**Kick-off: horizontal DNA gel electrophoresis tank**

Teaching and research labs ask us for a bench tank that runs DNA through a flat agarose gel under buffer. Please design the tank with its cover and a carrier for the gel. We plan 3,000 a year. Works cost should stay under €60, with tooling spread over three years.

**The run**
- Gels are 120 × 120 × 5 mm, to suit the labs' imagers. They are poured at 60 °C and viewed at 302 nm without leaving their carrier.
- Existing combs are 1.5 mm thick and hang from a support 7 mm above the gel's underside. Each gel takes two rows of wells, each with at least 35 mm of run.
- Buffer covers the gel by 4 to 8 mm; a deeper layer carries current past it. Buffer and gel together: 450 to 600 mL, so that the pH holds without waste.
- At 150 V the gel must see at least 5 V/cm.
- Users watch the dye from above and from the side.

**Supply**
- The labs own it: 150 V DC, up to 0.2 A, fused, with sockets for shrouded 4 mm plugs 19 mm apart. Allow 1 m of lead.

**Safety**
- Opening the cover must cut the current before a 12 mm test finger (IEC 61010-1) can reach live metal or buffer.
- A cover put on the wrong way round must make no contact.
- Gas from the electrodes must escape.
- The cover should come off with 10 to 30 N, without slopping the buffer.

**Handling and care**
- Bench space is 320 × 180 mm, leads excepted. Full weight is at most 1.2 kg.
- It must not leak, even after years of use.
- It is washed with mild detergent, deionised water and dilute peroxide, and never autoclaved.
- Electrodes break. A lab must be able to change one with nothing more than a small screwdriver.

# The design

**Where the liquid goes**

I start with the liquid, because its limits pull against each other. A 5 mm gel on a 2 mm tray floor, under at most 8 mm of buffer, allows 15 mm of depth. A flat-floored tank that deep, stretched to fill the 320 mm of bench with 35 mm at each end for a terminal, holds about 415 mL with the tray in. That is below 450 mL. Widening it would only open strips beside the gel that carry current past it.

So I raise the gel on a platform between two deep wells. Heights count from the bench. The platform is at 29 mm, the well floors at 6.5 mm and the fill line at 42 mm, which puts 6 mm of buffer over the gel. There is 337 mL above the platform and 216 mL in the wells. Less about 42 mL for tray and electrodes, that makes 510 mL.

The platform also puts the voltage where it is wanted. Its 128 mm path runs through 11 mm of liquid, so it counts as 11.6 squares. Each well adds about one, and I allow 1.5 more at each thin wire, where the current crowds. The platform then takes about 70% of 150 V: 105 V over 12.8 cm, or 8 V/cm.

**A tank without a seam**

Cemented sheet is the usual rival. In 6 mm sheet the tank and lid would weigh about twice as much, and the full weight would rise from 1.0 to about 1.35 kg. Sheet of 3 mm would pass, but it leaves long seams under liquid and hours of handwork each week. I choose one injection moulding with 3 mm walls and 1.5° of draft. The €60 target points the same way.

Acrylic would be clear and cheaper. But the tank gets knocked in sinks, and it carries thin features such as hollow posts and a 1.5 mm strip over each electrode catch. I take clear polycarbonate for the tank and lid.

Terminals through the wall would need gaskets below the buffer. Instead, each terminal stands in a cup moulded onto the end flange. A channel joins the cup to its well, so the cup simply floods. Nothing pierces the tank below 47 mm, where the side walls are lowered.

**Two electrodes from one mould**

With both terminals on one long side, the electrode holders would be mirror images and need two cavities. I put the terminals at opposite corners, 120.5 mm and 55.5 mm from the centre. The black holder is then the red one turned half round, and one mould serves both colours.

The wire is platinum, since cheaper metals dissolve at the anode. It is 0.25 mm thick and about 180 mm long, so it has 0.4 Ω and loses 0.08 V at 0.2 A. It is laced through four eyes in a polycarbonate bar and lies in a trough 1 mm deep, away from cloths. The two wires are 198.5 mm apart. PTFE sleeving covers the riser, so that the level span does the work.

The wire ends at a solder tag in the holder's head, clamped under a bought 4 mm plug with an M3 stud and a heat-set insert. The head is a closed pot, filled with epoxy to 2.5 mm above the tag. That surface is at 46 mm, 4 mm above the fill line.

A spring arm on the head snaps a 0.9 mm barb into a window in the cup. With 15 mm of free length and 2.8 mm of thickness, the strain is about 1.5 × 2.8 × 0.9 / 15² = 1.7%, below the 4% that handbooks allow a polycarbonate snap once, and the 2.4% for repeated use. The barb's ledge slopes at 15°, so it holds by friction above a coefficient of 0.27. A screwdriver through the window releases it.

**The lid is the switch**

A microswitch would add wiring in a wet place and break only one pole. I let the lid carry the leads: lifting it pulls two sockets off the two plugs.

The plugs enter 12 mm. Each has eight leaves pressing with about 5 N; at a friction coefficient of 0.2 that is 8 N per plug. With 1.6 N of lid, the pull is about 18 N, and I allow 20 N at the start. The filled tank without its lid weighs only 8 N, so it would come up too. Two thumb posts therefore stand 6.5 mm above the closed lid. The thumbs press on them while the fingers lift, and 6.5 mm is also where the leaves let go.

The last metal parts at 12 mm of lift. By then the gap over the lowered side walls is 8 mm, less than a finger. Round the terminals the skirt hangs 16 mm below the rim, so it still overlaps by 4 mm.

Opposite corners have a price: the lid could go on reversed. So the posts stand at unequal distances from their terminals, 21 and 26.5 mm, and the lid has two 12 mm pegs. These normally drop through holes in the flanges. On a reversed lid they land on the posts and hold it 21.5 mm up, with the sockets 9.5 mm above the plug tips.

At 0.2 A the cathode gives 0.2 / (2 × 96,500) mol/s, about 1.5 mL of hydrogen a minute. Three long slots vent it. They step from 13.5 mm wide to 3 mm in their lower half. A step to 4.5 mm would keep fingers out, but the 4 mm pin that IEC 61010-1 hangs into openings above live parts would still drop through to the buffer. A width of 3 mm stops the pin, though not a thin spatula, and is still ample for so little gas.

Each socket is turned brass, gold plated. It stands in a rigid PVC collar whose M12 neck passes through the lid to a bought nylon nut. The metal lies 6.5 mm up inside the neck, because it may still be live with the lid off. A soft plastic body is moulded over the collar, socket and soldered lead, with slots for bend relief.

**The tray**

Polycarbonate blocks 302 nm, so the tray is UV-transmitting acrylic, moulded with 2 mm walls. Its ends are open to the current. Four lugs stop it lengthwise with 0.6 mm of play at each end, and the side walls leave 0.4 mm a side.

**Assembly**

1. Stick four rubber feet under the wells.
2. Heat-set the insert. Solder the wire to its tag, slide on the sleeve, and thread and lace the wire.
3. Screw in the plug, pot the head upright and snap the holder into its cup.
4. Solder the leads to the sockets, add the collars and mould the bodies.
5. Lay the tray on the platform. Fit the connectors to the lid with their nuts, then close it and test.

**Check against the brief**

- Bench space: met, 284 × 154 mm.
- Full weight: met, about 1.0 kg (4.6 N empty plus 5 N of liquid).
- Liquid: met, 510 mL, with 6 mm over a 5 mm gel.
- Gel size and combs: met. The rows have about 66 and 41 mm of run.
- Viewing at 302 nm and pouring at 60 °C: to be tested with the chosen acrylic grade. The tray's open ends must be taped for pouring; no end dams are drawn.
- Field: about 8 V/cm by estimate; to be measured.
- View of the dye: met from the side, through clear walls. From above, mist under the clear lid is to be tested.
- Supply: left to the order for the leads, which must be 1 m long with shrouded 4 mm plugs; only their lid ends are drawn.
- Opening force: 18 to 20 N worked; to be tested. Slopping isn't shown: the buffer stands 5 mm below the lowered walls, and a full tank must be tried.
- Current cut before touch: to be tested. A level lift passes on sizes, but a lid lifted at one end first, the vent slots and the sockets need the test finger. Lifted by a corner without a terminal, the lid would open about 18 mm over the side wall before the metal parts. That lets a finger in, so the skirt must hang about 7 mm lower there.
- Reversed lid: to be tested. It can rock, by my estimate about 8°, or 11° if its skirt slips past the rim, which leaves about 4 mm at the nearer plug.
- Gas: met. Diffusion through the three slots (14 cm²) keeps hydrogen near 0.1%, against a flammable limit of 4%.
- Leaks: met when new, with no joint or hole below 47 mm; years of use are to be tested.
- Washing: to be soak-tested. Strong alcohol and ketones craze polycarbonate, so the label must forbid them.
- Electrode change: met, one screwdriver. The whole holder is changed; a small blade through the 9 × 2.5 mm window frees it.
- Works cost: not costed. Six moulds spread over 9,000 tanks, platinum, other parts and labour must be summed before release. The single holder mould, the thin wire and the moulded tank serve it.

Three weak spots remain. Overfilling by more than 4 mm wets the plug's metal shoulder before the tank overflows. The tray's lips reach only 0.6 mm past the tank's side walls, so wet gloves need a trial. With all the play on one side, the lid's skirt can nudge the tray by about 0.3 mm. All three stay open: the head and its epoxy must rise above 47 mm, where the collars' necks now end, so the necks must be raised to clear them; and the lid must be wider, with room for longer lips.

design.py (build123d, millimetres) builds the pieces and their assembly, and ends with product, the parts list, where each made piece names the folder of its shop programs. Its other words: bodies: what moves as one, the first standing still; joins: how the copies of a body hold; joints: a tree, each at 0 in the pose drawn; after: joints that move first; holds_by: the pair that keeps a setting, or hand, or load; loose: taken away before the rest moves; flexible: thin and springy; stops: copies that meet at the end of a range; order: each copy with the way it comes from, and how far; show: about six seconds of the product at work; bends: pressed aside as the other moves; yearly: how many are made in a year; spec: the ratings, loads, sizes and flows of such a product; harnesses: wires and cables with their ends, holds and runs, cut to length; fills: oil, gas, sand, potting or vacuum in a vessel, not drawn.

FILE: design.py
"""Horizontal DNA gel electrophoresis tank. The red (+) end is at +x; the black terminal is the same, turned half round."""
from math import radians, tan

from build123d import *


WALL, DRAFT, CORE_DRAFT, CHAMFER = 3, 1.5, 0.5, 0.5
SLOPE, CORE_SLOPE = tan(radians(DRAFT)), tan(radians(CORE_DRAFT))

# Tank; heights count from the bench
TANK_L, TANK_W, BASE_Z, RIM_Z = 214, 132, 3.5, 51
OUTER_R, INNER_R, CORNER_R = 4.5, 1.5, 6
PLATFORM_L, PLATFORM_Z = 130, 29
DIP_L, DIP_DEPTH = 176, 4
FLANGE_L, FLANGE_W, FLANGE_R = 263, 124, 13.5
POLE_X, POLE_Y = 120.5, 55.5
CUP_D, CUP_WALL, CUP_Z, CHANNEL_W = 20, 2.5, 27, 7
SEAT_D, SEAT_DEPTH, SEAT_WALL = 10.2, 5.5, 2.1
POST_D, POST_H, POST_BORE = 9, 9.5, 4.5
POSTS = [(POLE_X, 34.5), (-POLE_X, -29)]  # unequal, so that the lid fits one way only
PEG_D, PEG_H, PEG_OFFSET = 4.2, 12, 8.1  # they stand a reversed lid on the posts, off the plugs even when it rocks
PEGS = [(x, y - PEG_OFFSET) for x, y in POSTS]
FILL_X, FILL_Z, FILL_L, FILL_W, FILL_DEPTH = 87, 42, 11, 0.6, 0.2
LUG_T, LUG_L, LUG_H, LUG_ROOT, LUG_DRAFT, LUG_Y = 2.5, 6.5, 4, 1, 5, 57
WINDOW_W, WINDOW_H, WINDOW_Z = 9, 2.5, RIM_Z - DIP_DEPTH  # takes the holder's catch; its sill is at the overflow level
FOOT_D, FOOT_H, FOOT_PITCH, RECESS_D = 12, 4, (185, 106), 14.5

# Lid
LID_L, LID_W, LOBE_R, LID_EDGE_R, LID_COVE_R, PLAY = 274, 141, 21.5, 2.5, 1, 0.5
LID_Z, SKIRT_Z, GUARD_Z = RIM_Z + WALL, 43, 35
GUARD_X, GUARD_Y, GUARD_RAMP, GUARD_R = 83, 25, 55, 20
SLOT_L, SLOT_W, SLOT_PITCH = 168, 13.5, 35
VENT_W = 3  # the slots' lower half; it stops the 4 mm test pin as well as fingers

# Electrode holder, about its terminal's axis
HEAD_D, HEAD_Z = 18, 46
HEAD_WALL, HEAD_FLOOR, FLAT_X, BOSS_D = 1.5, 2, 4.7, 8  # a closed pot round the plug's boss
BAND_D, BAND_H = 19.2, 2  # band and spigot are loose in the cup, so that each plug floats 0.4 each way
SPIGOT_D, SPIGOT_L, SPIGOT_BORE = SEAT_D - 0.25, 5, 3.6
CATCH_X, CATCH_W, ROOT_W, ROOT_Z = 6.2, 8, 3, 34  # a spring arm that holds until its barb is pressed in through the window
BARB, BARB_LAND, BARB_RAMP, BARB_PLAY, BARB_BACK_R = 0.9, 0.4, 15, 0.25, 8.1
BAR_X, BAR_T, BAR_L, BAR_Z, BAR_H = -22, 3, 116, 7, 9
LEG_W, ARM_Z, ARM_H = 5, 33, 5
GROOVE, GRIP_W, TROUGH_W, TROUGH_DEPTH = 1.2, 0.95, 2.5, 1  # the sleeve's and the wire's way
EYE_D, EYE_PITCH, DUCT_D = 1, 4, 1.1
WIRE_D, WIRE_Z, WIRE_BEND = 0.25, 9.5, 0.8
SLEEVE_D, SLEEVE_BORE, SLEEVE_BEND = 1, 0.5, 3.5
TIP_Y = LEG_W / 2 - BAR_L + EYE_PITCH
RISER_X, RISER_Z = BAR_X + GROOVE / 2, ARM_Z - GROOVE / 2
INSERT_D, INSERT_L = 4, 6  # M3 heat-set insert
TAG_D, TAG_BORE, TAG_T, TAG_W, TAG_X = 6, 3.2, 0.3, 2.4, -5.5  # M3 solder tag
COVER = 2.5  # sealant over the tag
PLUG_Z = HEAD_Z - COVER
BOSS_Z = PLUG_Z - TAG_T

# 4 mm banana plug with an M3 stud: a lantern spring, captive between shank and nose
STUD_D, STUD_PITCH, STUD_L, SHOULDER_AF, SHOULDER_H = 3, 0.5, 6, 5, 4
PIN_D, PIN_L, NOSE_L, NOSE_R, STEM_D, STEM_L = 3.8, 18, 2.3, 1.5, 3, 11.4
LEAVES, LEAF_L, LEAF_T, LEAF_GAP = 8, 9, 0.23, 0.3  # each presses with 5 N in a 4 mm socket
LANTERN_L, RING_D, CROWN_D = 11, 3.6, 4.3  # drawn free
PIN_TIP = SHOULDER_H + PIN_L
CROWN_Z = PIN_TIP - NOSE_L - STEM_L / 2

# 4 mm socket, 19 deep, with a solder cup
BORE_D, BORE_L, BORE_RUNOUT, DRILL_POINT = 4, 19, 0.6, 140
SOCKET_D, SOCKET_L = 6.4, 21.5
WAIST_D, ANCHOR_Z, ANCHOR_W, STEP_Z = 5.6, 7, 3, 14
TAIL_D, TAIL_END, SOLDER_D, SOLDER_L = 3.2, 25, 1.5, 3

# Lid connector; heights count from the lid's top
COLLAR_D, COLLAR_T, BARREL_D, BARREL_Z = 23.5, 2.5, 15.8, 12.5
BARREL_BORE, KEY_W = 11, 1.8
NECK_D, NECK_PITCH, NECK_L, NECK_PLAY = 12, 1, 7, 0.25  # M12 x 1, shrouds the socket
FUNNEL_D, THROAT_D, THROAT_L = 9.6, 4.5, 1  # leads the plug into the socket's mouth
SOCKET_Z, SOCKET_SEAT_D = -0.5, SOCKET_D + 0.2
CAP_D, CAP_Z, RELIEF_D, RELIEF_TIP_D, RELIEF_Z = 15.5, 17, 9.5, 7, 39.5
RIBS, RIB_Z, RIB_PITCH, RIB_GAP, RIB_DEPTH, RIB_DRAFT, RIB_BRIDGE = 4, 27.5, 3, 1.1, 3.5, 3, 1.6
RETAINER_AF, RETAINER_H, RETAINER_R = 14, 3.5, 3  # M12 x 1 panel nut
LEAD_D, LEAD_RISE, LEAD_REACH = 3.5, 21, 30

# Gel tray
GEL, TRAY_WALL, TRAY_FLOOR, TRAY_H = 120, 2, 2, 15
TAB_L, TAB_H, COMB_W, COMB_DEPTH, COMB_X = 24, 21.5, 2, 6, (-50, 18)
LIP_Y = 66.5  # the tabs' lips reach out over the tank's lowered side walls

ON_FLOOR = (Align.CENTER, Align.CENTER, Align.MIN)
HANGING = (Align.CENTER, Align.CENTER, Align.MAX)
POLES = [Pos(POLE_X, POLE_Y), Pos(-POLE_X, -POLE_Y) * Rot(Z=180)]
RED, BLACK = POLES


def level(z):
    return Plane.XY.offset(z)


def drill_tip(d):
    return d / 2 / tan(radians(DRILL_POINT / 2))


def basin(inset, bottom_r, platform_r):
    """Two wells with the platform between them: the tank's outside, or its inside at an inset of one wall."""
    with BuildPart() as body:
        with BuildSketch(level(RIM_Z)):
            RectangleRounded(TANK_L - 2 * inset, TANK_W - 2 * inset, CORNER_R - inset)
        extrude(amount=BASE_Z + inset - RIM_Z)
        draft(body.faces().filter_by(Plane.XY, reverse=True), level(RIM_Z), -DRAFT)
        with BuildSketch(Plane.XZ):
            with Locations((0, PLATFORM_Z - WALL + inset)):
                Trapezoid(PLATFORM_L - 2 * (WALL - inset), PLATFORM_Z, 90 - DRAFT, align=(Align.CENTER, Align.MAX))
        extrude(amount=TANK_W, both=True, mode=Mode.SUBTRACT)
        fillet(body.edges().filter_by(Axis.Y).group_by(Axis.Z)[1], platform_r)
        fillet(body.edges().group_by(Axis.Z)[0], bottom_r)
    return body.part


def rim_dip():
    """Lowers both side walls, where fingers take the tray."""
    with BuildPart() as dip:
        with BuildSketch(level(RIM_Z)):
            Rectangle(DIP_L, 2 * TANK_W)
        extrude(amount=-DIP_DEPTH, taper=45)
    return dip.part


def catch_window():
    """The side core that pierces a cup's outer wall, about its terminal's axis."""
    with BuildPart() as window:
        with BuildSketch(Plane.YZ.offset(BARB_BACK_R)):
            with Locations((0, WINDOW_Z + WINDOW_H / 2)):
                RectangleRounded(WINDOW_W, WINDOW_H, CHAMFER)
        extrude(amount=2 * CUP_D, taper=-CORE_DRAFT)
    return window.part


def make_tank():
    outside, inside, dip, window = basin(0, OUTER_R, INNER_R), basin(WALL, INNER_R, WALL), rim_dip(), catch_window()
    with BuildPart() as tank:
        add(outside)
        # End flanges, coved at the root, with their lobes
        with Locations(level(RIM_Z)):
            Box(FLANGE_L, 2 * POLE_Y, WALL, align=HANGING)
        fillet(tank.edges().filter_by(Axis.Y).group_by(Axis.Z)[-2].sort_by(Axis.X)[1:3], INNER_R)
        with BuildSketch(level(RIM_Z)):
            Rectangle(FLANGE_L, FLANGE_W)
            with GridLocations(2 * POLE_X, 2 * POLE_Y, 2, 2):
                Circle(FLANGE_R)
        extrude(amount=-WALL)
        # Terminal cups, each open to its well through a channel
        for wall, mode in ((CUP_WALL, Mode.ADD), (0, Mode.SUBTRACT)):
            with BuildSketch(level(RIM_Z)):
                with Locations(*POLES):
                    Circle(CUP_D / 2 + wall)
                    Rectangle(CUP_D, CHANNEL_W + 2 * wall, align=(Align.MAX, Align.CENTER))
            extrude(amount=CUP_Z - wall - RIM_Z, taper=DRAFT, mode=mode)
        # Seats for the holders' spigots
        with BuildSketch(level(CUP_Z)):
            with Locations(*POLES):
                Circle(SEAT_D / 2 + SEAT_WALL)
        extrude(amount=-SEAT_DEPTH - SEAT_WALL, taper=DRAFT)
        with Locations(*[pole * Pos(Z=CUP_Z) for pole in POLES]):
            Cylinder(SEAT_D / 2, SEAT_DEPTH, align=HANGING, mode=Mode.SUBTRACT)
            Cone(SEAT_D / 2, SEAT_D / 2 + CHAMFER, CHAMFER, align=HANGING, mode=Mode.SUBTRACT)
        add([inside, dip, RED * window, BLACK * window], mode=Mode.SUBTRACT)
        # A lug keeps each bar's free end by the wall
        with BuildSketch(level(BASE_Z + WALL - LUG_ROOT)):
            with PolarLocations(0, 2), Locations((POLE_X + BAR_X - PLAY - LUG_T / 2, -LUG_Y)):
                Rectangle(LUG_T, LUG_L)
        extrude(amount=LUG_ROOT + LUG_H, taper=LUG_DRAFT)
        # Four lugs stop the tray's corners
        with BuildSketch(level(PLATFORM_Z - LUG_ROOT)):
            with GridLocations(GEL + 2 * PLAY + LUG_T, GEL, 2, 2):
                Rectangle(LUG_T, LUG_L)
        extrude(amount=LUG_ROOT + LUG_H, taper=LUG_DRAFT)
        # Thumb posts, cored from below
        with BuildSketch(level(RIM_Z)):
            with Locations(*POSTS):
                Circle(POST_D / 2)
        extrude(amount=POST_H, taper=DRAFT)
        fillet(tank.edges().group_by(Axis.Z)[-1], 0.8)
        with BuildSketch(level(RIM_Z - WALL)):
            with Locations(*POSTS):
                Circle(POST_BORE / 2)
        extrude(amount=POST_H, taper=DRAFT, mode=Mode.SUBTRACT)
        with BuildSketch(level(RIM_Z)):
            with Locations(*PEGS):
                Circle(PEG_D / 2 + PLAY)
        extrude(amount=-WALL, mode=Mode.SUBTRACT)
        # Recesses for the feet
        with GridLocations(*FOOT_PITCH, 2, 2):
            Cylinder(RECESS_D / 2, FOOT_H, align=ON_FLOOR, mode=Mode.SUBTRACT)
        # Engraved fill line; its lower flank runs out into the wall, so that it draws
        face, run = (RIM_Z - FILL_Z) * SLOPE - TANK_W / 2, FILL_DEPTH / (SLOPE - CORE_SLOPE)
        with BuildSketch(Plane.YZ.offset(FILL_X)):
            Polygon((face - FILL_DEPTH, FILL_Z + 2 * FILL_W), (face + run * SLOPE, FILL_Z - run), (face + FILL_DEPTH, FILL_Z), align=None)
        extrude(amount=FILL_L / 2, both=True, mode=Mode.SUBTRACT)
    return tank.part


def lid_form(inset, edge_r):
    """The lobed outside of the lid, or its inside at an inset of one wall."""
    with BuildPart() as form:
        with BuildSketch(level(GUARD_Z)) as outline:
            Rectangle(LID_L - 2 * inset, LID_W - 2 * inset - 2 * LOBE_R)
            Rectangle(2 * POLE_X, LID_W - 2 * inset)
            with GridLocations(2 * POLE_X, 2 * POLE_Y, 2, 2):
                Circle(LOBE_R - inset)
            fillet(outline.edges().filter_by(GeomType.LINE).vertices(), INNER_R + inset)
        extrude(amount=LID_Z - inset - GUARD_Z, taper=DRAFT)
        fillet(form.edges().group_by(Axis.Z)[-1], edge_r)
    return form.part


def above_hem():
    """All that lies above the skirt's lower edge, which drops round both terminals as a guard."""
    with BuildPart() as guard:
        with BuildSketch(level(SKIRT_Z)):
            with Locations((GUARD_X, GUARD_Y)):
                Rectangle(LID_W, LID_W, align=Align.MIN)
        extrude(amount=GUARD_Z - SKIRT_Z, taper=GUARD_RAMP)
        fillet(guard.edges().group_by(Axis.Z)[0], GUARD_R)
    with BuildPart() as room:
        with Locations(level(SKIRT_Z)):
            Box(2 * LID_L, 2 * LID_L, LID_Z, align=ON_FLOOR)
        with PolarLocations(0, 2):
            add(guard.part)
    return room.part


def make_lid():
    outside, inside, hem = lid_form(0, LID_EDGE_R), lid_form(WALL, LID_COVE_R), above_hem()
    with BuildPart() as lid:
        add(outside)
        add(inside, mode=Mode.SUBTRACT)
        add(hem, mode=Mode.INTERSECT)
        # Stepped vent slots
        for width, depth in ((SLOT_W, WALL / 2), (VENT_W, WALL)):
            with BuildSketch(level(LID_Z)):
                with GridLocations(0, SLOT_PITCH, 1, 3):
                    SlotCenterToCenter(SLOT_L - SLOT_W, width)
            extrude(amount=-depth, taper=DRAFT, mode=Mode.SUBTRACT)
        # Holes for connectors and posts
        with BuildSketch(level(LID_Z)):
            with Locations(*POLES):
                Circle((NECK_D + NECK_PLAY) / 2)
            with Locations(*POSTS):
                Circle(POST_D / 2 + PLAY)
        extrude(amount=-WALL, mode=Mode.SUBTRACT)
        # Polarity pegs
        with BuildSketch(level(RIM_Z)):
            with Locations(*PEGS):
                Circle(PEG_D / 2)
        extrude(amount=-PEG_H, taper=DRAFT)
        chamfer(lid.edges().filter_by_position(Axis.Z, RIM_Z - PEG_H - 0.1, RIM_Z - PEG_H + 0.1).filter_by(GeomType.CIRCLE), CHAMFER)
    return lid.part


def head_room():
    """The hollow in the holder's head, round and over the plug's boss."""
    floor = CUP_Z + HEAD_FLOOR
    with BuildPart() as room:
        with BuildSketch(level(HEAD_Z)):
            Circle(HEAD_D / 2 - HEAD_WALL)
            split(bisect_by=Plane.YZ.offset(FLAT_X - HEAD_WALL), keep=Keep.BOTTOM)
        extrude(amount=floor - HEAD_Z)
        draft(room.faces().filter_by(Plane.XY, reverse=True), level(HEAD_Z), -CORE_DRAFT)
        with BuildSketch(level(floor)):
            Circle(BOSS_D / 2)
            Rectangle(BOSS_D, BOSS_D, align=(Align.MIN, Align.CENTER))
        extrude(amount=BOSS_Z - floor, taper=CORE_DRAFT, mode=Mode.SUBTRACT)
    return room.part


def catch():
    """The spring arm beside the head's flat; its barb has a lead-in below and a self-locking ledge above."""
    head, band, tip, ramp = HEAD_D / 2, BAND_D / 2, CUP_D / 2 + BARB, tan(radians(BARB_RAMP))
    floor, waist, upper = CUP_Z + HEAD_FLOOR, HEAD_Z - BAND_H, WINDOW_Z + WINDOW_H - BARB * ramp - BARB_PLAY
    lower, top = upper - BARB_LAND, upper + (tip - band) * ramp
    with BuildPart() as arm:
        with BuildSketch(Plane.XZ):
            Polygon((FLAT_X, floor), (head, floor), (head, waist), (band, lower - tip + band), (tip, lower), (tip, upper), (band, top),
                    (BARB_BACK_R, top), (BARB_BACK_R, RIM_Z - RETAINER_H), (FLAT_X, waist), align=None)
        revolve()
        with BuildSketch(level(floor)):
            with Locations((CATCH_X + CATCH_W / 2, 0)):
                Rectangle(CATCH_W, CATCH_W)
        extrude(amount=RIM_Z - floor, taper=CORE_DRAFT, mode=Mode.INTERSECT)
        with BuildSketch(level(floor)):
            with Locations(((FLAT_X + CATCH_X) / 2, 0)):
                Rectangle(ROOT_W, ROOT_W)
        extrude(amount=ROOT_Z - floor, taper=CORE_DRAFT)
    return arm.part


def make_holder():
    room, spring_arm = head_room(), catch()
    with BuildPart() as holder:
        # Bar, leg and arm
        with Locations((BAR_X, LEG_W / 2, BAR_Z)):
            Box(BAR_T, BAR_L, BAR_H, align=(Align.MIN, Align.MAX, Align.MIN))
            Box(BAR_T, LEG_W, ARM_Z - ARM_H - BAR_Z, align=(Align.MIN, Align.MAX, Align.MIN))
        draft(holder.faces().sort_by(Axis.X)[-1], level(ARM_Z - ARM_H), -CORE_DRAFT)
        with BuildSketch(Plane.YZ.offset(BAR_X)):
            with Locations((0, ARM_Z - ARM_H / 2)):
                Rectangle(LEG_W, ARM_H)
        extrude(amount=-BAR_X, taper=-1)
        # Head and spigot
        with Locations(level(CUP_Z)):
            Cylinder(HEAD_D / 2, HEAD_Z - CUP_Z, align=ON_FLOOR)
            Cylinder(SPIGOT_D / 2, SPIGOT_L, align=HANGING)
        with Locations(level(HEAD_Z)):
            Cylinder(BAND_D / 2, BAND_H, align=HANGING)
        fillet(holder.edges().group_by(Axis.Z)[-1], 1)
        fillet(holder.edges().sort_by_distance((BAR_X + BAR_T, 0, ARM_Z - ARM_H))[0], INNER_R)
        chamfer(holder.edges().filter_by(GeomType.CIRCLE).sort_by(Axis.Z)[0], CHAMFER)
        # Flat and catch
        with BuildSketch(level(CUP_Z + HEAD_FLOOR)):
            with Locations((FLAT_X + CUP_D / 2, 0)):
                Rectangle(CUP_D, CUP_D)
        extrude(amount=HEAD_Z - CUP_Z, taper=-CORE_DRAFT, mode=Mode.SUBTRACT)
        add(spring_arm)
        fillet(holder.edges().sort_by_distance(((FLAT_X + CATCH_X) / 2, 0, ROOT_Z))[:2], CHAMFER)
        # Coring from above, and the insert's hole
        add(room, mode=Mode.SUBTRACT)
        with BuildSketch(level(BOSS_Z)):
            Circle(SPIGOT_BORE / 2)
        extrude(amount=CUP_Z - SPIGOT_L + HEAD_FLOOR - BOSS_Z, taper=CORE_DRAFT, mode=Mode.SUBTRACT)
        with Locations(level(BOSS_Z)):
            Cylinder(INSERT_D / 2, INSERT_L + 1, align=HANGING, mode=Mode.SUBTRACT)
        # Groove for the sleeve: tight up the leg, round the knee, along the arm and through the head's wall
        foot, bed_x, bed_z = WIRE_Z + EYE_PITCH - EYE_D, BAR_X + GROOVE, ARM_Z - GROOVE
        with BuildSketch(Plane.XZ) as knee:
            Polygon((BAR_X, foot), (bed_x, foot), (bed_x, bed_z), (bed_x + SLEEVE_BEND, bed_z), (BAR_X, ARM_Z), align=None)
            fillet(knee.vertices().sort_by_distance((bed_x, bed_z))[0], SLEEVE_BEND - GROOVE / 2)
        extrude(amount=GRIP_W / 2, both=True, mode=Mode.SUBTRACT)
        with BuildSketch(Plane.YZ.offset(CHAMFER - HEAD_D / 2)):
            with Locations((0, ARM_Z)):
                Rectangle(GROOVE, 2 * GROOVE)
        extrude(amount=BAR_X, taper=-CORE_DRAFT, mode=Mode.SUBTRACT)
        with BuildSketch(Plane.YZ.offset(TAG_X)):
            with Locations((0, RISER_Z)):
                Circle(DUCT_D / 2)
        extrude(amount=-TAG_X - HEAD_D / 2, mode=Mode.SUBTRACT)
        # Trough that keeps cloths and fingers off the bare wire and its tail
        with BuildSketch(Plane.YZ.offset(BAR_X)):
            with Locations((TIP_Y / 2, WIRE_Z)):
                Rectangle(TROUGH_W - TIP_Y, TROUGH_W)
            with Locations((TIP_Y, WIRE_Z + EYE_PITCH / 2)):
                Rectangle(TROUGH_W, TROUGH_W + EYE_PITCH)
        extrude(amount=TROUGH_DEPTH, taper=20, mode=Mode.SUBTRACT)
        # Two eyes at each end of the bar, through which the wire is laced
        with BuildSketch(Plane.YZ.offset(BAR_X)):
            with Locations((TIP_Y / 2, WIRE_Z + EYE_PITCH / 2)), GridLocations(-TIP_Y, EYE_PITCH, 2, 2):
                Circle(EYE_D / 2)
        extrude(amount=BAR_T, mode=Mode.SUBTRACT)
    return holder.part


def riser():
    """The sleeved part of the wire's way: up the leg and along the arm into the head."""
    with BuildLine() as path:
        FilletPolyline((RISER_X, 0, WIRE_Z + EYE_PITCH + EYE_D), (RISER_X, 0, RISER_Z),
                       (HEAD_WALL + PLAY - HEAD_D / 2, 0, RISER_Z), radius=SLEEVE_BEND)
    return path.wire()


def make_wire():
    front, back, upper = BAR_X + TROUGH_DEPTH - WIRE_D, BAR_X + BAR_T + WIRE_D, WIRE_Z + EYE_PITCH
    sleeved, hook_x, hook_z = riser(), TAG_X + EYE_D / 2 - WIRE_BEND, PLUG_Z + WIRE_D / 2
    low, high = sorted((sleeved @ 0, sleeved @ 1), key=lambda end: end.Z)
    with BuildPart() as wire:
        with BuildLine() as path:
            # The tail is twisted round the span
            FilletPolyline(
                (front, TIP_Y, WIRE_Z + WIRE_D), (front, TIP_Y, upper), (back, TIP_Y, upper), (back, TIP_Y, WIRE_Z),
                (front, TIP_Y, WIRE_Z), (front, 0, WIRE_Z), (back, 0, WIRE_Z), (back, 0, upper), (RISER_X, 0, upper),
                low, radius=WIRE_BEND)
            add(sleeved)
            FilletPolyline(high, (hook_x, 0, RISER_Z), (hook_x, 0, hook_z), (-TAG_D / 2 - PLAY, 0, hook_z), radius=WIRE_BEND)
        with BuildSketch(Plane(path.wire() @ 0, z_dir=path.wire() % 0)):
            Circle(WIRE_D / 2)
        sweep(path=path.wire())
    return wire.part


def make_sleeve():
    path = riser()
    with BuildPart() as sleeve:
        with BuildSketch(Plane(path @ 0, z_dir=path % 0)):
            Circle(SLEEVE_D / 2)
            Circle(SLEEVE_BORE / 2, mode=Mode.SUBTRACT)
        sweep(path=path)
    return sleeve.part


def make_pin():
    with BuildPart() as pin:
        with BuildSketch():
            RegularPolygon(SHOULDER_AF / 2, 6, major_radius=False, rotation=30)
        extrude(amount=SHOULDER_H)
        Cylinder(PIN_D / 2, PIN_TIP, align=ON_FLOOR)
        fillet(pin.edges().group_by(Axis.Z)[-1], NOSE_R)
        with Locations(level(CROWN_Z)):
            Cylinder(PIN_D, STEM_L, mode=Mode.SUBTRACT)
            Cylinder(STEM_D / 2, STEM_L)
        Cylinder(STUD_D / 2, STUD_L, align=HANGING)
        chamfer(pin.edges().group_by(Axis.Z)[0], CHAMFER)
    return pin.part


def make_spring():
    ring, end = RING_D / 2, LANTERN_L / 2
    with BuildPart() as spring:
        with BuildSketch(Plane.XZ):
            with BuildLine():
                for inset in (0, LEAF_T):
                    ThreePointArc((ring - inset, -LEAF_L / 2), (CROWN_D / 2 - inset, 0), (ring - inset, LEAF_L / 2))
                for side in (-1, 1):
                    Polyline((ring, side * LEAF_L / 2), (ring, side * end), (ring - LEAF_T, side * end), (ring - LEAF_T, side * LEAF_L / 2))
            make_face()
        revolve()
        with PolarLocations(ring, LEAVES):
            Box(ring, LEAF_GAP, LEAF_L, mode=Mode.SUBTRACT)
    return spring.part


def socket_blank():
    """The socket's outside, which the connector body is moulded round."""
    with BuildPart() as blank:
        for d, length in ((SOCKET_D, ANCHOR_Z), (WAIST_D, SOCKET_L), (TAIL_D, TAIL_END)):
            Cylinder(d / 2, length, align=ON_FLOOR)
        with Locations(level(STEP_Z)):
            Cylinder(SOCKET_D / 2, STEP_Z - ANCHOR_Z - ANCHOR_W, align=HANGING)
    return blank.part


def make_socket():
    blank, bottom, cup = socket_blank(), BORE_L + BORE_RUNOUT, TAIL_END - SOLDER_L
    with BuildPart() as socket:
        add(blank)
        with BuildSketch(Plane.XZ):
            Polygon((0, 0), (BORE_D / 2 + CHAMFER, 0), (BORE_D / 2, CHAMFER), (BORE_D / 2, bottom),
                    (0, bottom + drill_tip(BORE_D)), align=None)
            Polygon((0, cup - drill_tip(SOLDER_D)), (SOLDER_D / 2, cup), (SOLDER_D / 2, TAIL_END), (0, TAIL_END), align=None)
        revolve(mode=Mode.SUBTRACT)
    return socket.part


def make_collar():
    with BuildPart() as collar:
        Cylinder(COLLAR_D / 2, COLLAR_T, align=ON_FLOOR)
        fillet(collar.edges().group_by(Axis.Z)[-1], 1.8)
        with BuildSketch(level(COLLAR_T)):
            Circle(BARREL_D / 2)
        extrude(amount=BARREL_Z - COLLAR_T, taper=1)
        Cylinder(NECK_D / 2, NECK_L, align=HANGING)
        chamfer(collar.edges().group_by(Axis.Z)[0], CHAMFER)
        # Bore and four key slots, which the body's plastic fills
        with BuildSketch(level(BARREL_Z)):
            Circle(BARREL_BORE / 2)
            with PolarLocations(0, 2, 45, 180):
                Rectangle(COLLAR_D, KEY_W)
        extrude(amount=COLLAR_T - BARREL_Z, taper=CORE_DRAFT, mode=Mode.SUBTRACT)
        # Funnel, throat and the seat that the socket stands on
        with BuildSketch(Plane.XZ):
            Polygon((0, -NECK_L), (FUNNEL_D / 2, -NECK_L), (THROAT_D / 2, SOCKET_Z - THROAT_L), (THROAT_D / 2, SOCKET_Z),
                    (SOCKET_SEAT_D / 2, SOCKET_Z), (SOCKET_SEAT_D / 2, COLLAR_T), (0, COLLAR_T), align=None)
        revolve(mode=Mode.SUBTRACT)
    return collar.part


def make_body():
    inserts = [make_collar(), Pos(Z=SOCKET_Z) * socket_blank()]
    with BuildPart() as slots:
        with BuildSketch(Plane.XZ):
            with Locations((RELIEF_D / 2, 0)):
                Trapezoid(RIB_GAP, RIB_DEPTH, 90 - RIB_DRAFT, rotation=90, align=(Align.CENTER, Align.MIN))
        revolve()
        Box(RIB_BRIDGE, 2 * RELIEF_D, 2 * RIB_GAP, mode=Mode.SUBTRACT)
    with BuildPart() as body:
        with Locations(level(CAP_Z)):
            Cylinder(CAP_D / 2, CAP_Z - BARREL_Z, align=HANGING)
            Cone(RELIEF_D / 2, RELIEF_TIP_D / 2, RELIEF_Z - CAP_Z, align=ON_FLOOR)
        fillet(body.edges().filter_by(GeomType.CIRCLE).sort_by(Axis.Z)[1:], 0.5)
        with BuildSketch(level(COLLAR_T)):
            Circle(BARREL_D / 2)
        extrude(amount=BARREL_Z - COLLAR_T, taper=1)
        add(inserts, mode=Mode.SUBTRACT)
        # Room of the lead
        with Locations(level(SOCKET_Z + TAIL_END)):
            Cylinder(LEAD_D / 2, RELIEF_Z, align=ON_FLOOR, mode=Mode.SUBTRACT)
        # Bend relief: pairs of slots, each pair a quarter turn on from the last
        with Locations(*[Pos(Z=RIB_Z + row * RIB_PITCH) * Rot(Z=90 * row) for row in range(RIBS)]):
            add(slots.part, mode=Mode.SUBTRACT)
    return body.part


def make_retainer():
    with BuildPart() as retainer:
        with BuildSketch() as hexagon:
            RegularPolygon(RETAINER_AF / 2, 6, major_radius=False)
            fillet(hexagon.vertices(), RETAINER_R)
        extrude(amount=-RETAINER_H)
        Hole(NECK_D / 2)
    return retainer.part


def tray_outside(length):
    """The tray's outer section: side walls that lean outward, with the lips on top."""
    foot, lip_z = GEL / 2 + TRAY_WALL, TAB_H - TRAY_WALL
    side = [(foot, 0), (foot + lip_z * CORE_SLOPE, lip_z), (LIP_Y, lip_z), (LIP_Y - TRAY_WALL * SLOPE, TAB_H)]
    with BuildPart() as outside:
        with BuildSketch(Plane.YZ) as section:
            Polygon(*side, *[(-y, z) for y, z in reversed(side)], align=None)
            fillet(section.vertices().group_by(Axis.Y)[-1], 1)
        extrude(amount=length / 2, both=True)
    return outside.part


def make_tray():
    outside = tray_outside(2 * GEL)
    with BuildPart() as tray:
        # Side walls with a lipped grip tab each
        add(outside)
        with BuildSketch(Plane.XZ) as side:
            Trapezoid(GEL, TRAY_H, 90 - CORE_DRAFT, align=(Align.CENTER, Align.MIN))
            fillet(side.vertices().group_by(Axis.Y)[-1], WALL)
            Trapezoid(TAB_L, 2 * TAB_H, 90 - CORE_DRAFT, align=(Align.CENTER, Align.MIN))
        extrude(amount=LID_W, both=True, mode=Mode.INTERSECT)
        with BuildSketch(level(TRAY_FLOOR)):
            Rectangle(2 * GEL, GEL)
        extrude(amount=TAB_H, taper=-CORE_DRAFT, mode=Mode.SUBTRACT)
        fillet(tray.edges().filter_by(Axis.X).group_by(Axis.Z)[1], 0.8)
        # Comb slots
        with BuildSketch(level(TRAY_H)):
            with Locations(*[(x, 0) for x in COMB_X]):
                Rectangle(COMB_W, LID_W)
        extrude(amount=-COMB_DEPTH, taper=1, mode=Mode.SUBTRACT)
    return tray.part


def make_sealant():
    room, potted = head_room(), [Pos(Z=PLUG_Z) * make_pin(), Pos(Z=BOSS_Z) * make_tag(), make_wire(), make_sleeve()]
    with BuildPart() as sealant:
        add(room)
        for part in potted:
            add(part, mode=Mode.SUBTRACT)
    return sealant.solids().sort_by(SortBy.VOLUME)[-1]


def make_insert():
    with BuildPart() as insert:
        Cylinder(INSERT_D / 2, INSERT_L, align=HANGING)
        Hole(STUD_D / 2)
    return insert.part


def make_tag():
    with BuildPart() as tag:
        with BuildSketch():
            Circle(TAG_D / 2)
            SlotCenterPoint((TAG_X / 2, 0), (TAG_X, 0), TAG_W)
            Circle(TAG_BORE / 2, mode=Mode.SUBTRACT)
            with Locations((TAG_X, 0)):
                Circle(EYE_D / 2, mode=Mode.SUBTRACT)
        extrude(amount=TAG_T)
    return tag.part


def make_foot():
    with BuildPart() as foot:
        Cone(FOOT_D / 2 - 1, FOOT_D / 2, FOOT_H, align=HANGING)
    return foot.part


if __name__ == "__main__":
    holder, wire, sleeve, sealant = make_holder(), make_wire(), make_sleeve(), make_sealant()
    pin, spring, insert, tag, foot = make_pin(), make_spring(), make_insert(), make_tag(), make_foot()
    socket, collar, body, retainer = make_socket(), make_collar(), make_body(), make_retainer()
    assembly = Compound(children=[
        Location() * make_tank(),  # Tank-1
        *[place * Pos(Z=FOOT_H) * foot for place in GridLocations(*FOOT_PITCH, 2, 2)],  # Foot
        RED * holder,  # Red holder-1
        BLACK * holder,  # Black holder-1
        *[pole * wire for pole in POLES],  # Electrode wire
        *[pole * sleeve for pole in POLES],  # Riser sleeve
        *[pole * Pos(Z=PLUG_Z) * pin for pole in POLES],  # Plug pin
        *[pole * Pos(Z=PLUG_Z + CROWN_Z) * spring for pole in POLES],  # Contact spring
        *[pole * Pos(Z=BOSS_Z) * insert for pole in POLES],  # Insert
        *[pole * Pos(Z=BOSS_Z) * tag for pole in POLES],  # Solder tag
        *[pole * sealant for pole in POLES],  # Sealant
        Pos(Z=PLATFORM_Z) * make_tray(),  # Gel tray-1
        Location() * make_lid(),  # Lid-1
        *[pole * Pos(Z=LID_Z + SOCKET_Z) * socket for pole in POLES],  # Socket contact
        RED * Pos(Z=LID_Z) * collar,  # Red collar-1
        BLACK * Pos(Z=LID_Z) * collar,  # Black collar-1
        RED * Pos(Z=LID_Z) * body,  # Red connector body-1
        BLACK * Pos(Z=LID_Z) * body,  # Black connector body-1
        *[pole * Pos(Z=RIM_Z) * retainer for pole in POLES],  # Retainer
    ])

UP, DOWN = [0, 0, 1], [0, 0, -1]
ENDS = [("Red", 1, POLE_X, POLE_Y, "DC+"), ("Black", 2, -POLE_X, -POLE_Y, "DC-")]
CONTACTS = [[f"Contact spring-{n}", f"Socket contact-{n}"] for n in (1, 2)]
LID_LIFT, TRAY_LIFT = 70, 35
LID_GRIP, FLANGE_GRIP = [0, -LID_W / 2, RIM_Z - WALL], [POLE_X, 0, RIM_Z - WALL]
TRAY_GRIP = [0, -LIP_Y, PLATFORM_Z + TAB_H - TRAY_WALL]
PLUG = "4 mm lantern banana plug with M3 stud, gold plated, withdrawal 8 N"
STUD_THREAD = {"male": True, "d": STUD_D, "pitch": STUD_PITCH, "from": [0, 0, -STUD_L], "to": [0, 0, 0]}
NECK_THREAD = {"male": True, "d": NECK_D, "pitch": NECK_PITCH, "from": [0, 0, -NECK_L], "to": [0, 0, -NECK_PITCH]}
RETAINER_THREAD = {"male": False, "d": NECK_D, "pitch": NECK_PITCH, "from": [0, 0, -RETAINER_H], "to": [0, 0, 0]}


def terminal_joins(colour, n):
    return [[f"{colour} holder-1", "Tank-1", "snap"],
            [f"Insert-{n}", f"{colour} holder-1", "press"],  # heat-set
            [f"Electrode wire-{n}", f"{colour} holder-1", "tie"],  # laced through four eyes
            [f"Electrode wire-{n}", f"Solder tag-{n}", "solder"],
            [f"Sealant-{n}", f"{colour} holder-1", "glue"],
            [f"{colour} connector body-1", f"{colour} collar-1", "overmould"],
            [f"{colour} connector body-1", f"Socket contact-{n}", "overmould"]]


def electrode_steps(colour, n):
    return [{"group": f"{colour} wire", "steps": [
                {"put": [f"Solder tag-{n}"]},
                {"put": [f"Electrode wire-{n}"], "in_place": "threaded"},
                {"put": [f"Riser sleeve-{n}"], "in_place": "threaded"}]},  # slid on while the wire is straight
            {"group": f"{colour} electrode", "steps": [
                {"put": [f"{colour} holder-1"]},
                {"put": [f"Insert-{n}"], "from": UP, "travel": 15},
                {"put": [f"@{colour} wire"], "in_place": "threaded"},  # from inside the head outward
                {"put": [f"Plug pin-{n}", f"Contact spring-{n}"], "from": UP, "travel": 15},
                {"put": [f"Sealant-{n}"], "in_place": "poured"}]},
            {"put": [f"@{colour} electrode"], "from": UP, "travel": 60}]


def connector_group(colour, n):
    return {"group": f"{colour} connector", "steps": [
        {"put": [f"Socket contact-{n}"]},
        {"put": [f"{colour} collar-1"], "from": DOWN, "travel": 20},  # once the solder has cooled
        {"put": [f"{colour} connector body-1"], "from": UP, "travel": 40}]}  # moulded in place


def lead(colour, n, x, y, net):
    """Soldered into the socket; its jacket fuses with the connector body, which takes the pull."""
    top = LID_Z + RELIEF_Z
    return {"name": f"{colour} lead", "after": f"Socket contact-{n}",
            "ends": {"socket": {"on": f"Socket contact-{n}", "by": "solder", "at": [x, y, LID_Z + SOCKET_Z + TAIL_END], "out": UP},
                     "supply": {"by": "open", "body": "lid", "at": [x, y + LEAD_REACH, top + LEAD_RISE], "out": [0, -1, 0]}},
            "holds": {"relief": {"by": f"{colour} connector body-1", "at": [x, y, top - 1.5], "along": UP}},
            "runs": [["socket", 12, "relief", 45, "supply"]],
            "cables": [{"kind": f"1x0.75 {colour.lower()} PVC cable", "d": LEAD_D, "from": "socket", "to": "supply",
                        "cores": [[net, "1", "1", colour.lower(), 0.5]]}]}


product = {
    "name": "Horizontal DNA gel electrophoresis tank",
    "yearly": 3000,
    "pieces": {
        "Tank": {"folder": "tank", "material": "PC", "finish": "clear"},
        "Lid": {"folder": "lid", "material": "PC", "finish": "clear"},
        "Gel tray": {"folder": "tray", "material": "acrylic", "finish": "clear"},
        "Red holder": {"folder": "holder", "material": "PC", "finish": "#c0222a plastic"},
        "Black holder": {"folder": "holder", "material": "PC", "finish": "#303032 plastic"},
        "Red collar": {"folder": "collar", "material": "PVC", "finish": "#b8102c plastic", "threads": [NECK_THREAD]},
        "Black collar": {"folder": "collar", "material": "PVC", "finish": "#161618 plastic", "threads": [NECK_THREAD]},
        "Red connector body": {"folder": "body", "material": "TPU", "finish": "#d01c24 plastic"},
        "Black connector body": {"folder": "body", "material": "TPU", "finish": "#38383a plastic"},
        "Retainer": {"bought": "nylon panel nut M12 x 1, 14 across flats", "material": "PA6", "finish": "white plastic",
                     "threads": [RETAINER_THREAD]},
        "Plug pin": {"bought": PLUG, "material": "brass C360", "finish": "gold", "threads": [STUD_THREAD]},
        "Contact spring": {"bought": PLUG, "material": "beryllium copper", "finish": "gold", "flexible": True},
        "Socket contact": {"folder": "socket", "material": "brass C360", "finish": "gold"},
        "Sealant": {"folder": "sealant", "material": "cast epoxy", "finish": "grey plastic"},
        "Electrode wire": {"bought": "platinum wire 0.25 mm, 99.99%", "material": "platinum", "finish": "silver", "flexible": True},
        "Riser sleeve": {"bought": "PTFE sleeving 0.5 x 1", "material": "PTFE", "finish": "clear", "flexible": True},
        "Insert": {"bought": "INSERT M3x6"},
        "Solder tag": {"bought": "solder tag M3, tinned brass", "material": "brass C260", "finish": "silver"},
        "Foot": {"bought": "FOOT 12x4", "finish": "light grey rubber"},
    },
    "bodies": {"tank": ["Tank-1"], "tray": ["Gel tray-1"],
               "lid": ["Lid-1", "Socket contact-1", "Socket contact-2", "Red collar-1", "Black collar-1",
                       "Red connector body-1", "Black connector body-1", "Retainer-1", "Retainer-2"]},
    "joins": [*[[f"Foot-{n}", "Tank-1", "glue"] for n in (1, 2, 3, 4)], *terminal_joins("Red", 1), *terminal_joins("Black", 2)],
    "joints": [
        {"name": "lid", "type": "slide", "on": "tank", "moves": "lid", "at": [0, 0, RIM_Z], "axis": UP, "range": [0, LID_LIFT],
         "loose": True, "holds_by": CONTACTS[0]},  # both contacts hold it
        {"name": "tray", "type": "slide", "on": "tank", "moves": "tray", "at": [0, 0, PLATFORM_Z], "axis": UP, "range": [0, TRAY_LIFT],
         "loose": True, "after": {"lid": LID_LIFT}}],
    "stops": [{"joint": "lid", "at": 0, "between": ["Lid-1", "Tank-1"]},
              {"joint": "tray", "at": 0, "between": ["Gel tray-1", "Tank-1"]}],
    "bends": CONTACTS,
    "harnesses": [lead(*end) for end in ENDS],
    "order": [
        {"put": ["Tank-1"]},
        {"put": ["Foot-1", "Foot-2", "Foot-3", "Foot-4"], "from": DOWN, "travel": 10},
        *electrode_steps("Red", 1), *electrode_steps("Black", 2),
        {"put": ["Gel tray-1"], "from": UP, "travel": 45},
        connector_group("Red", 1), connector_group("Black", 2),
        {"group": "lid", "steps": [
            {"put": ["Lid-1"]},
            {"put": ["@Red connector"], "from": UP, "travel": 15},
            {"put": ["@Black connector"], "from": UP, "travel": 15},
            {"put": ["Retainer-1", "Retainer-2"], "from": DOWN, "travel": 25}]},
        {"put": ["@lid"], "from": UP, "travel": 40}],
    "show": [{"move": {"lid": LID_LIFT}, "seconds": 1.5}, {"move": {"tray": TRAY_LIFT}, "seconds": 1.5},
             {"move": {"tray": 0}, "seconds": 1.5}, {"move": {"lid": 0}, "seconds": 1.5}],
    "fills": [{"in": "Tank-1", "of": "water", "litres": 0.5}],  # 0.43 l of running buffer and a gel 5 thick
    "spec": {
        "size": [284, 154, None], "volts": 150, "watts": 30, "range_c": [0, 40],  # DC, from a supply that has the fuse and current limit
        "mates": [["Contact spring-1", "4 mm plug"], ["Socket contact-1", "4 mm socket"]],
        "wetted": ["Tank-1", "Gel tray-1", "Red holder-1", "Black holder-1", "Electrode wire-1", "Electrode wire-2",
                   "Riser sleeve-1", "Riser sleeve-2", "Sealant-1", "Sealant-2"],
        "meets": ["water"],  # running buffer at pH 8.3 and mild detergent
        "acts": [
            {"act": "lift", "mate": "bench", "grip": "Tank-1", "at": FLANGE_GRIP, "by": ["weight"],
             "curve": [[0, 0], [1, 4.6], [50, 4.6]], "source": "worked"},
            {"act": "pull the lid off its plugs", "joint": "lid", "from": 0, "to": LID_LIFT, "grip": "Lid-1", "at": LID_GRIP,
             "hold": "Tank-1", "by": CONTACTS, "source": "worked",
             "curve": [[0, 0], [0.3, 20], [1, 17.6], [3.5, 17.6], [6.5, 1.6], [LID_LIFT, 1.6]]},
            {"act": "seat the tray", "joint": "tray", "from": TRAY_LIFT, "to": 0, "grip": "Gel tray-1", "at": TRAY_GRIP,
             "hold": "Tank-1", "by": ["weight"], "curve": [[TRAY_LIFT, -0.4], [0.2, -0.4], [0, 0]], "source": "worked"},
            {"act": "press the lid onto its plugs", "joint": "lid", "from": LID_LIFT, "to": 0, "grip": "Lid-1", "at": LID_GRIP,
             "hold": "Tank-1", "by": CONTACTS, "source": "worked",
             "curve": [[LID_LIFT, -1.6], [6.5, -1.6], [4.5, 15], [3.5, 14.4], [0.2, 14.4], [0, 20]]},
            {"act": "lift the tray out", "joint": "tray", "from": 0, "to": TRAY_LIFT, "grip": "Gel tray-1", "at": TRAY_GRIP,
             "hold": "Tank-1", "by": ["weight"], "curve": [[0, 0], [0.2, 0.4], [TRAY_LIFT, 0.4]], "source": "worked"},
            {"act": "pour", "mate": "sink", "grip": "Tank-1", "at": FLANGE_GRIP, "by": ["weight"],
             "curve": [[0, 0], [10, 450], [60, 300], [120, 100]], "source": "worked"}]},  # the fall after the peak is an estimate
}
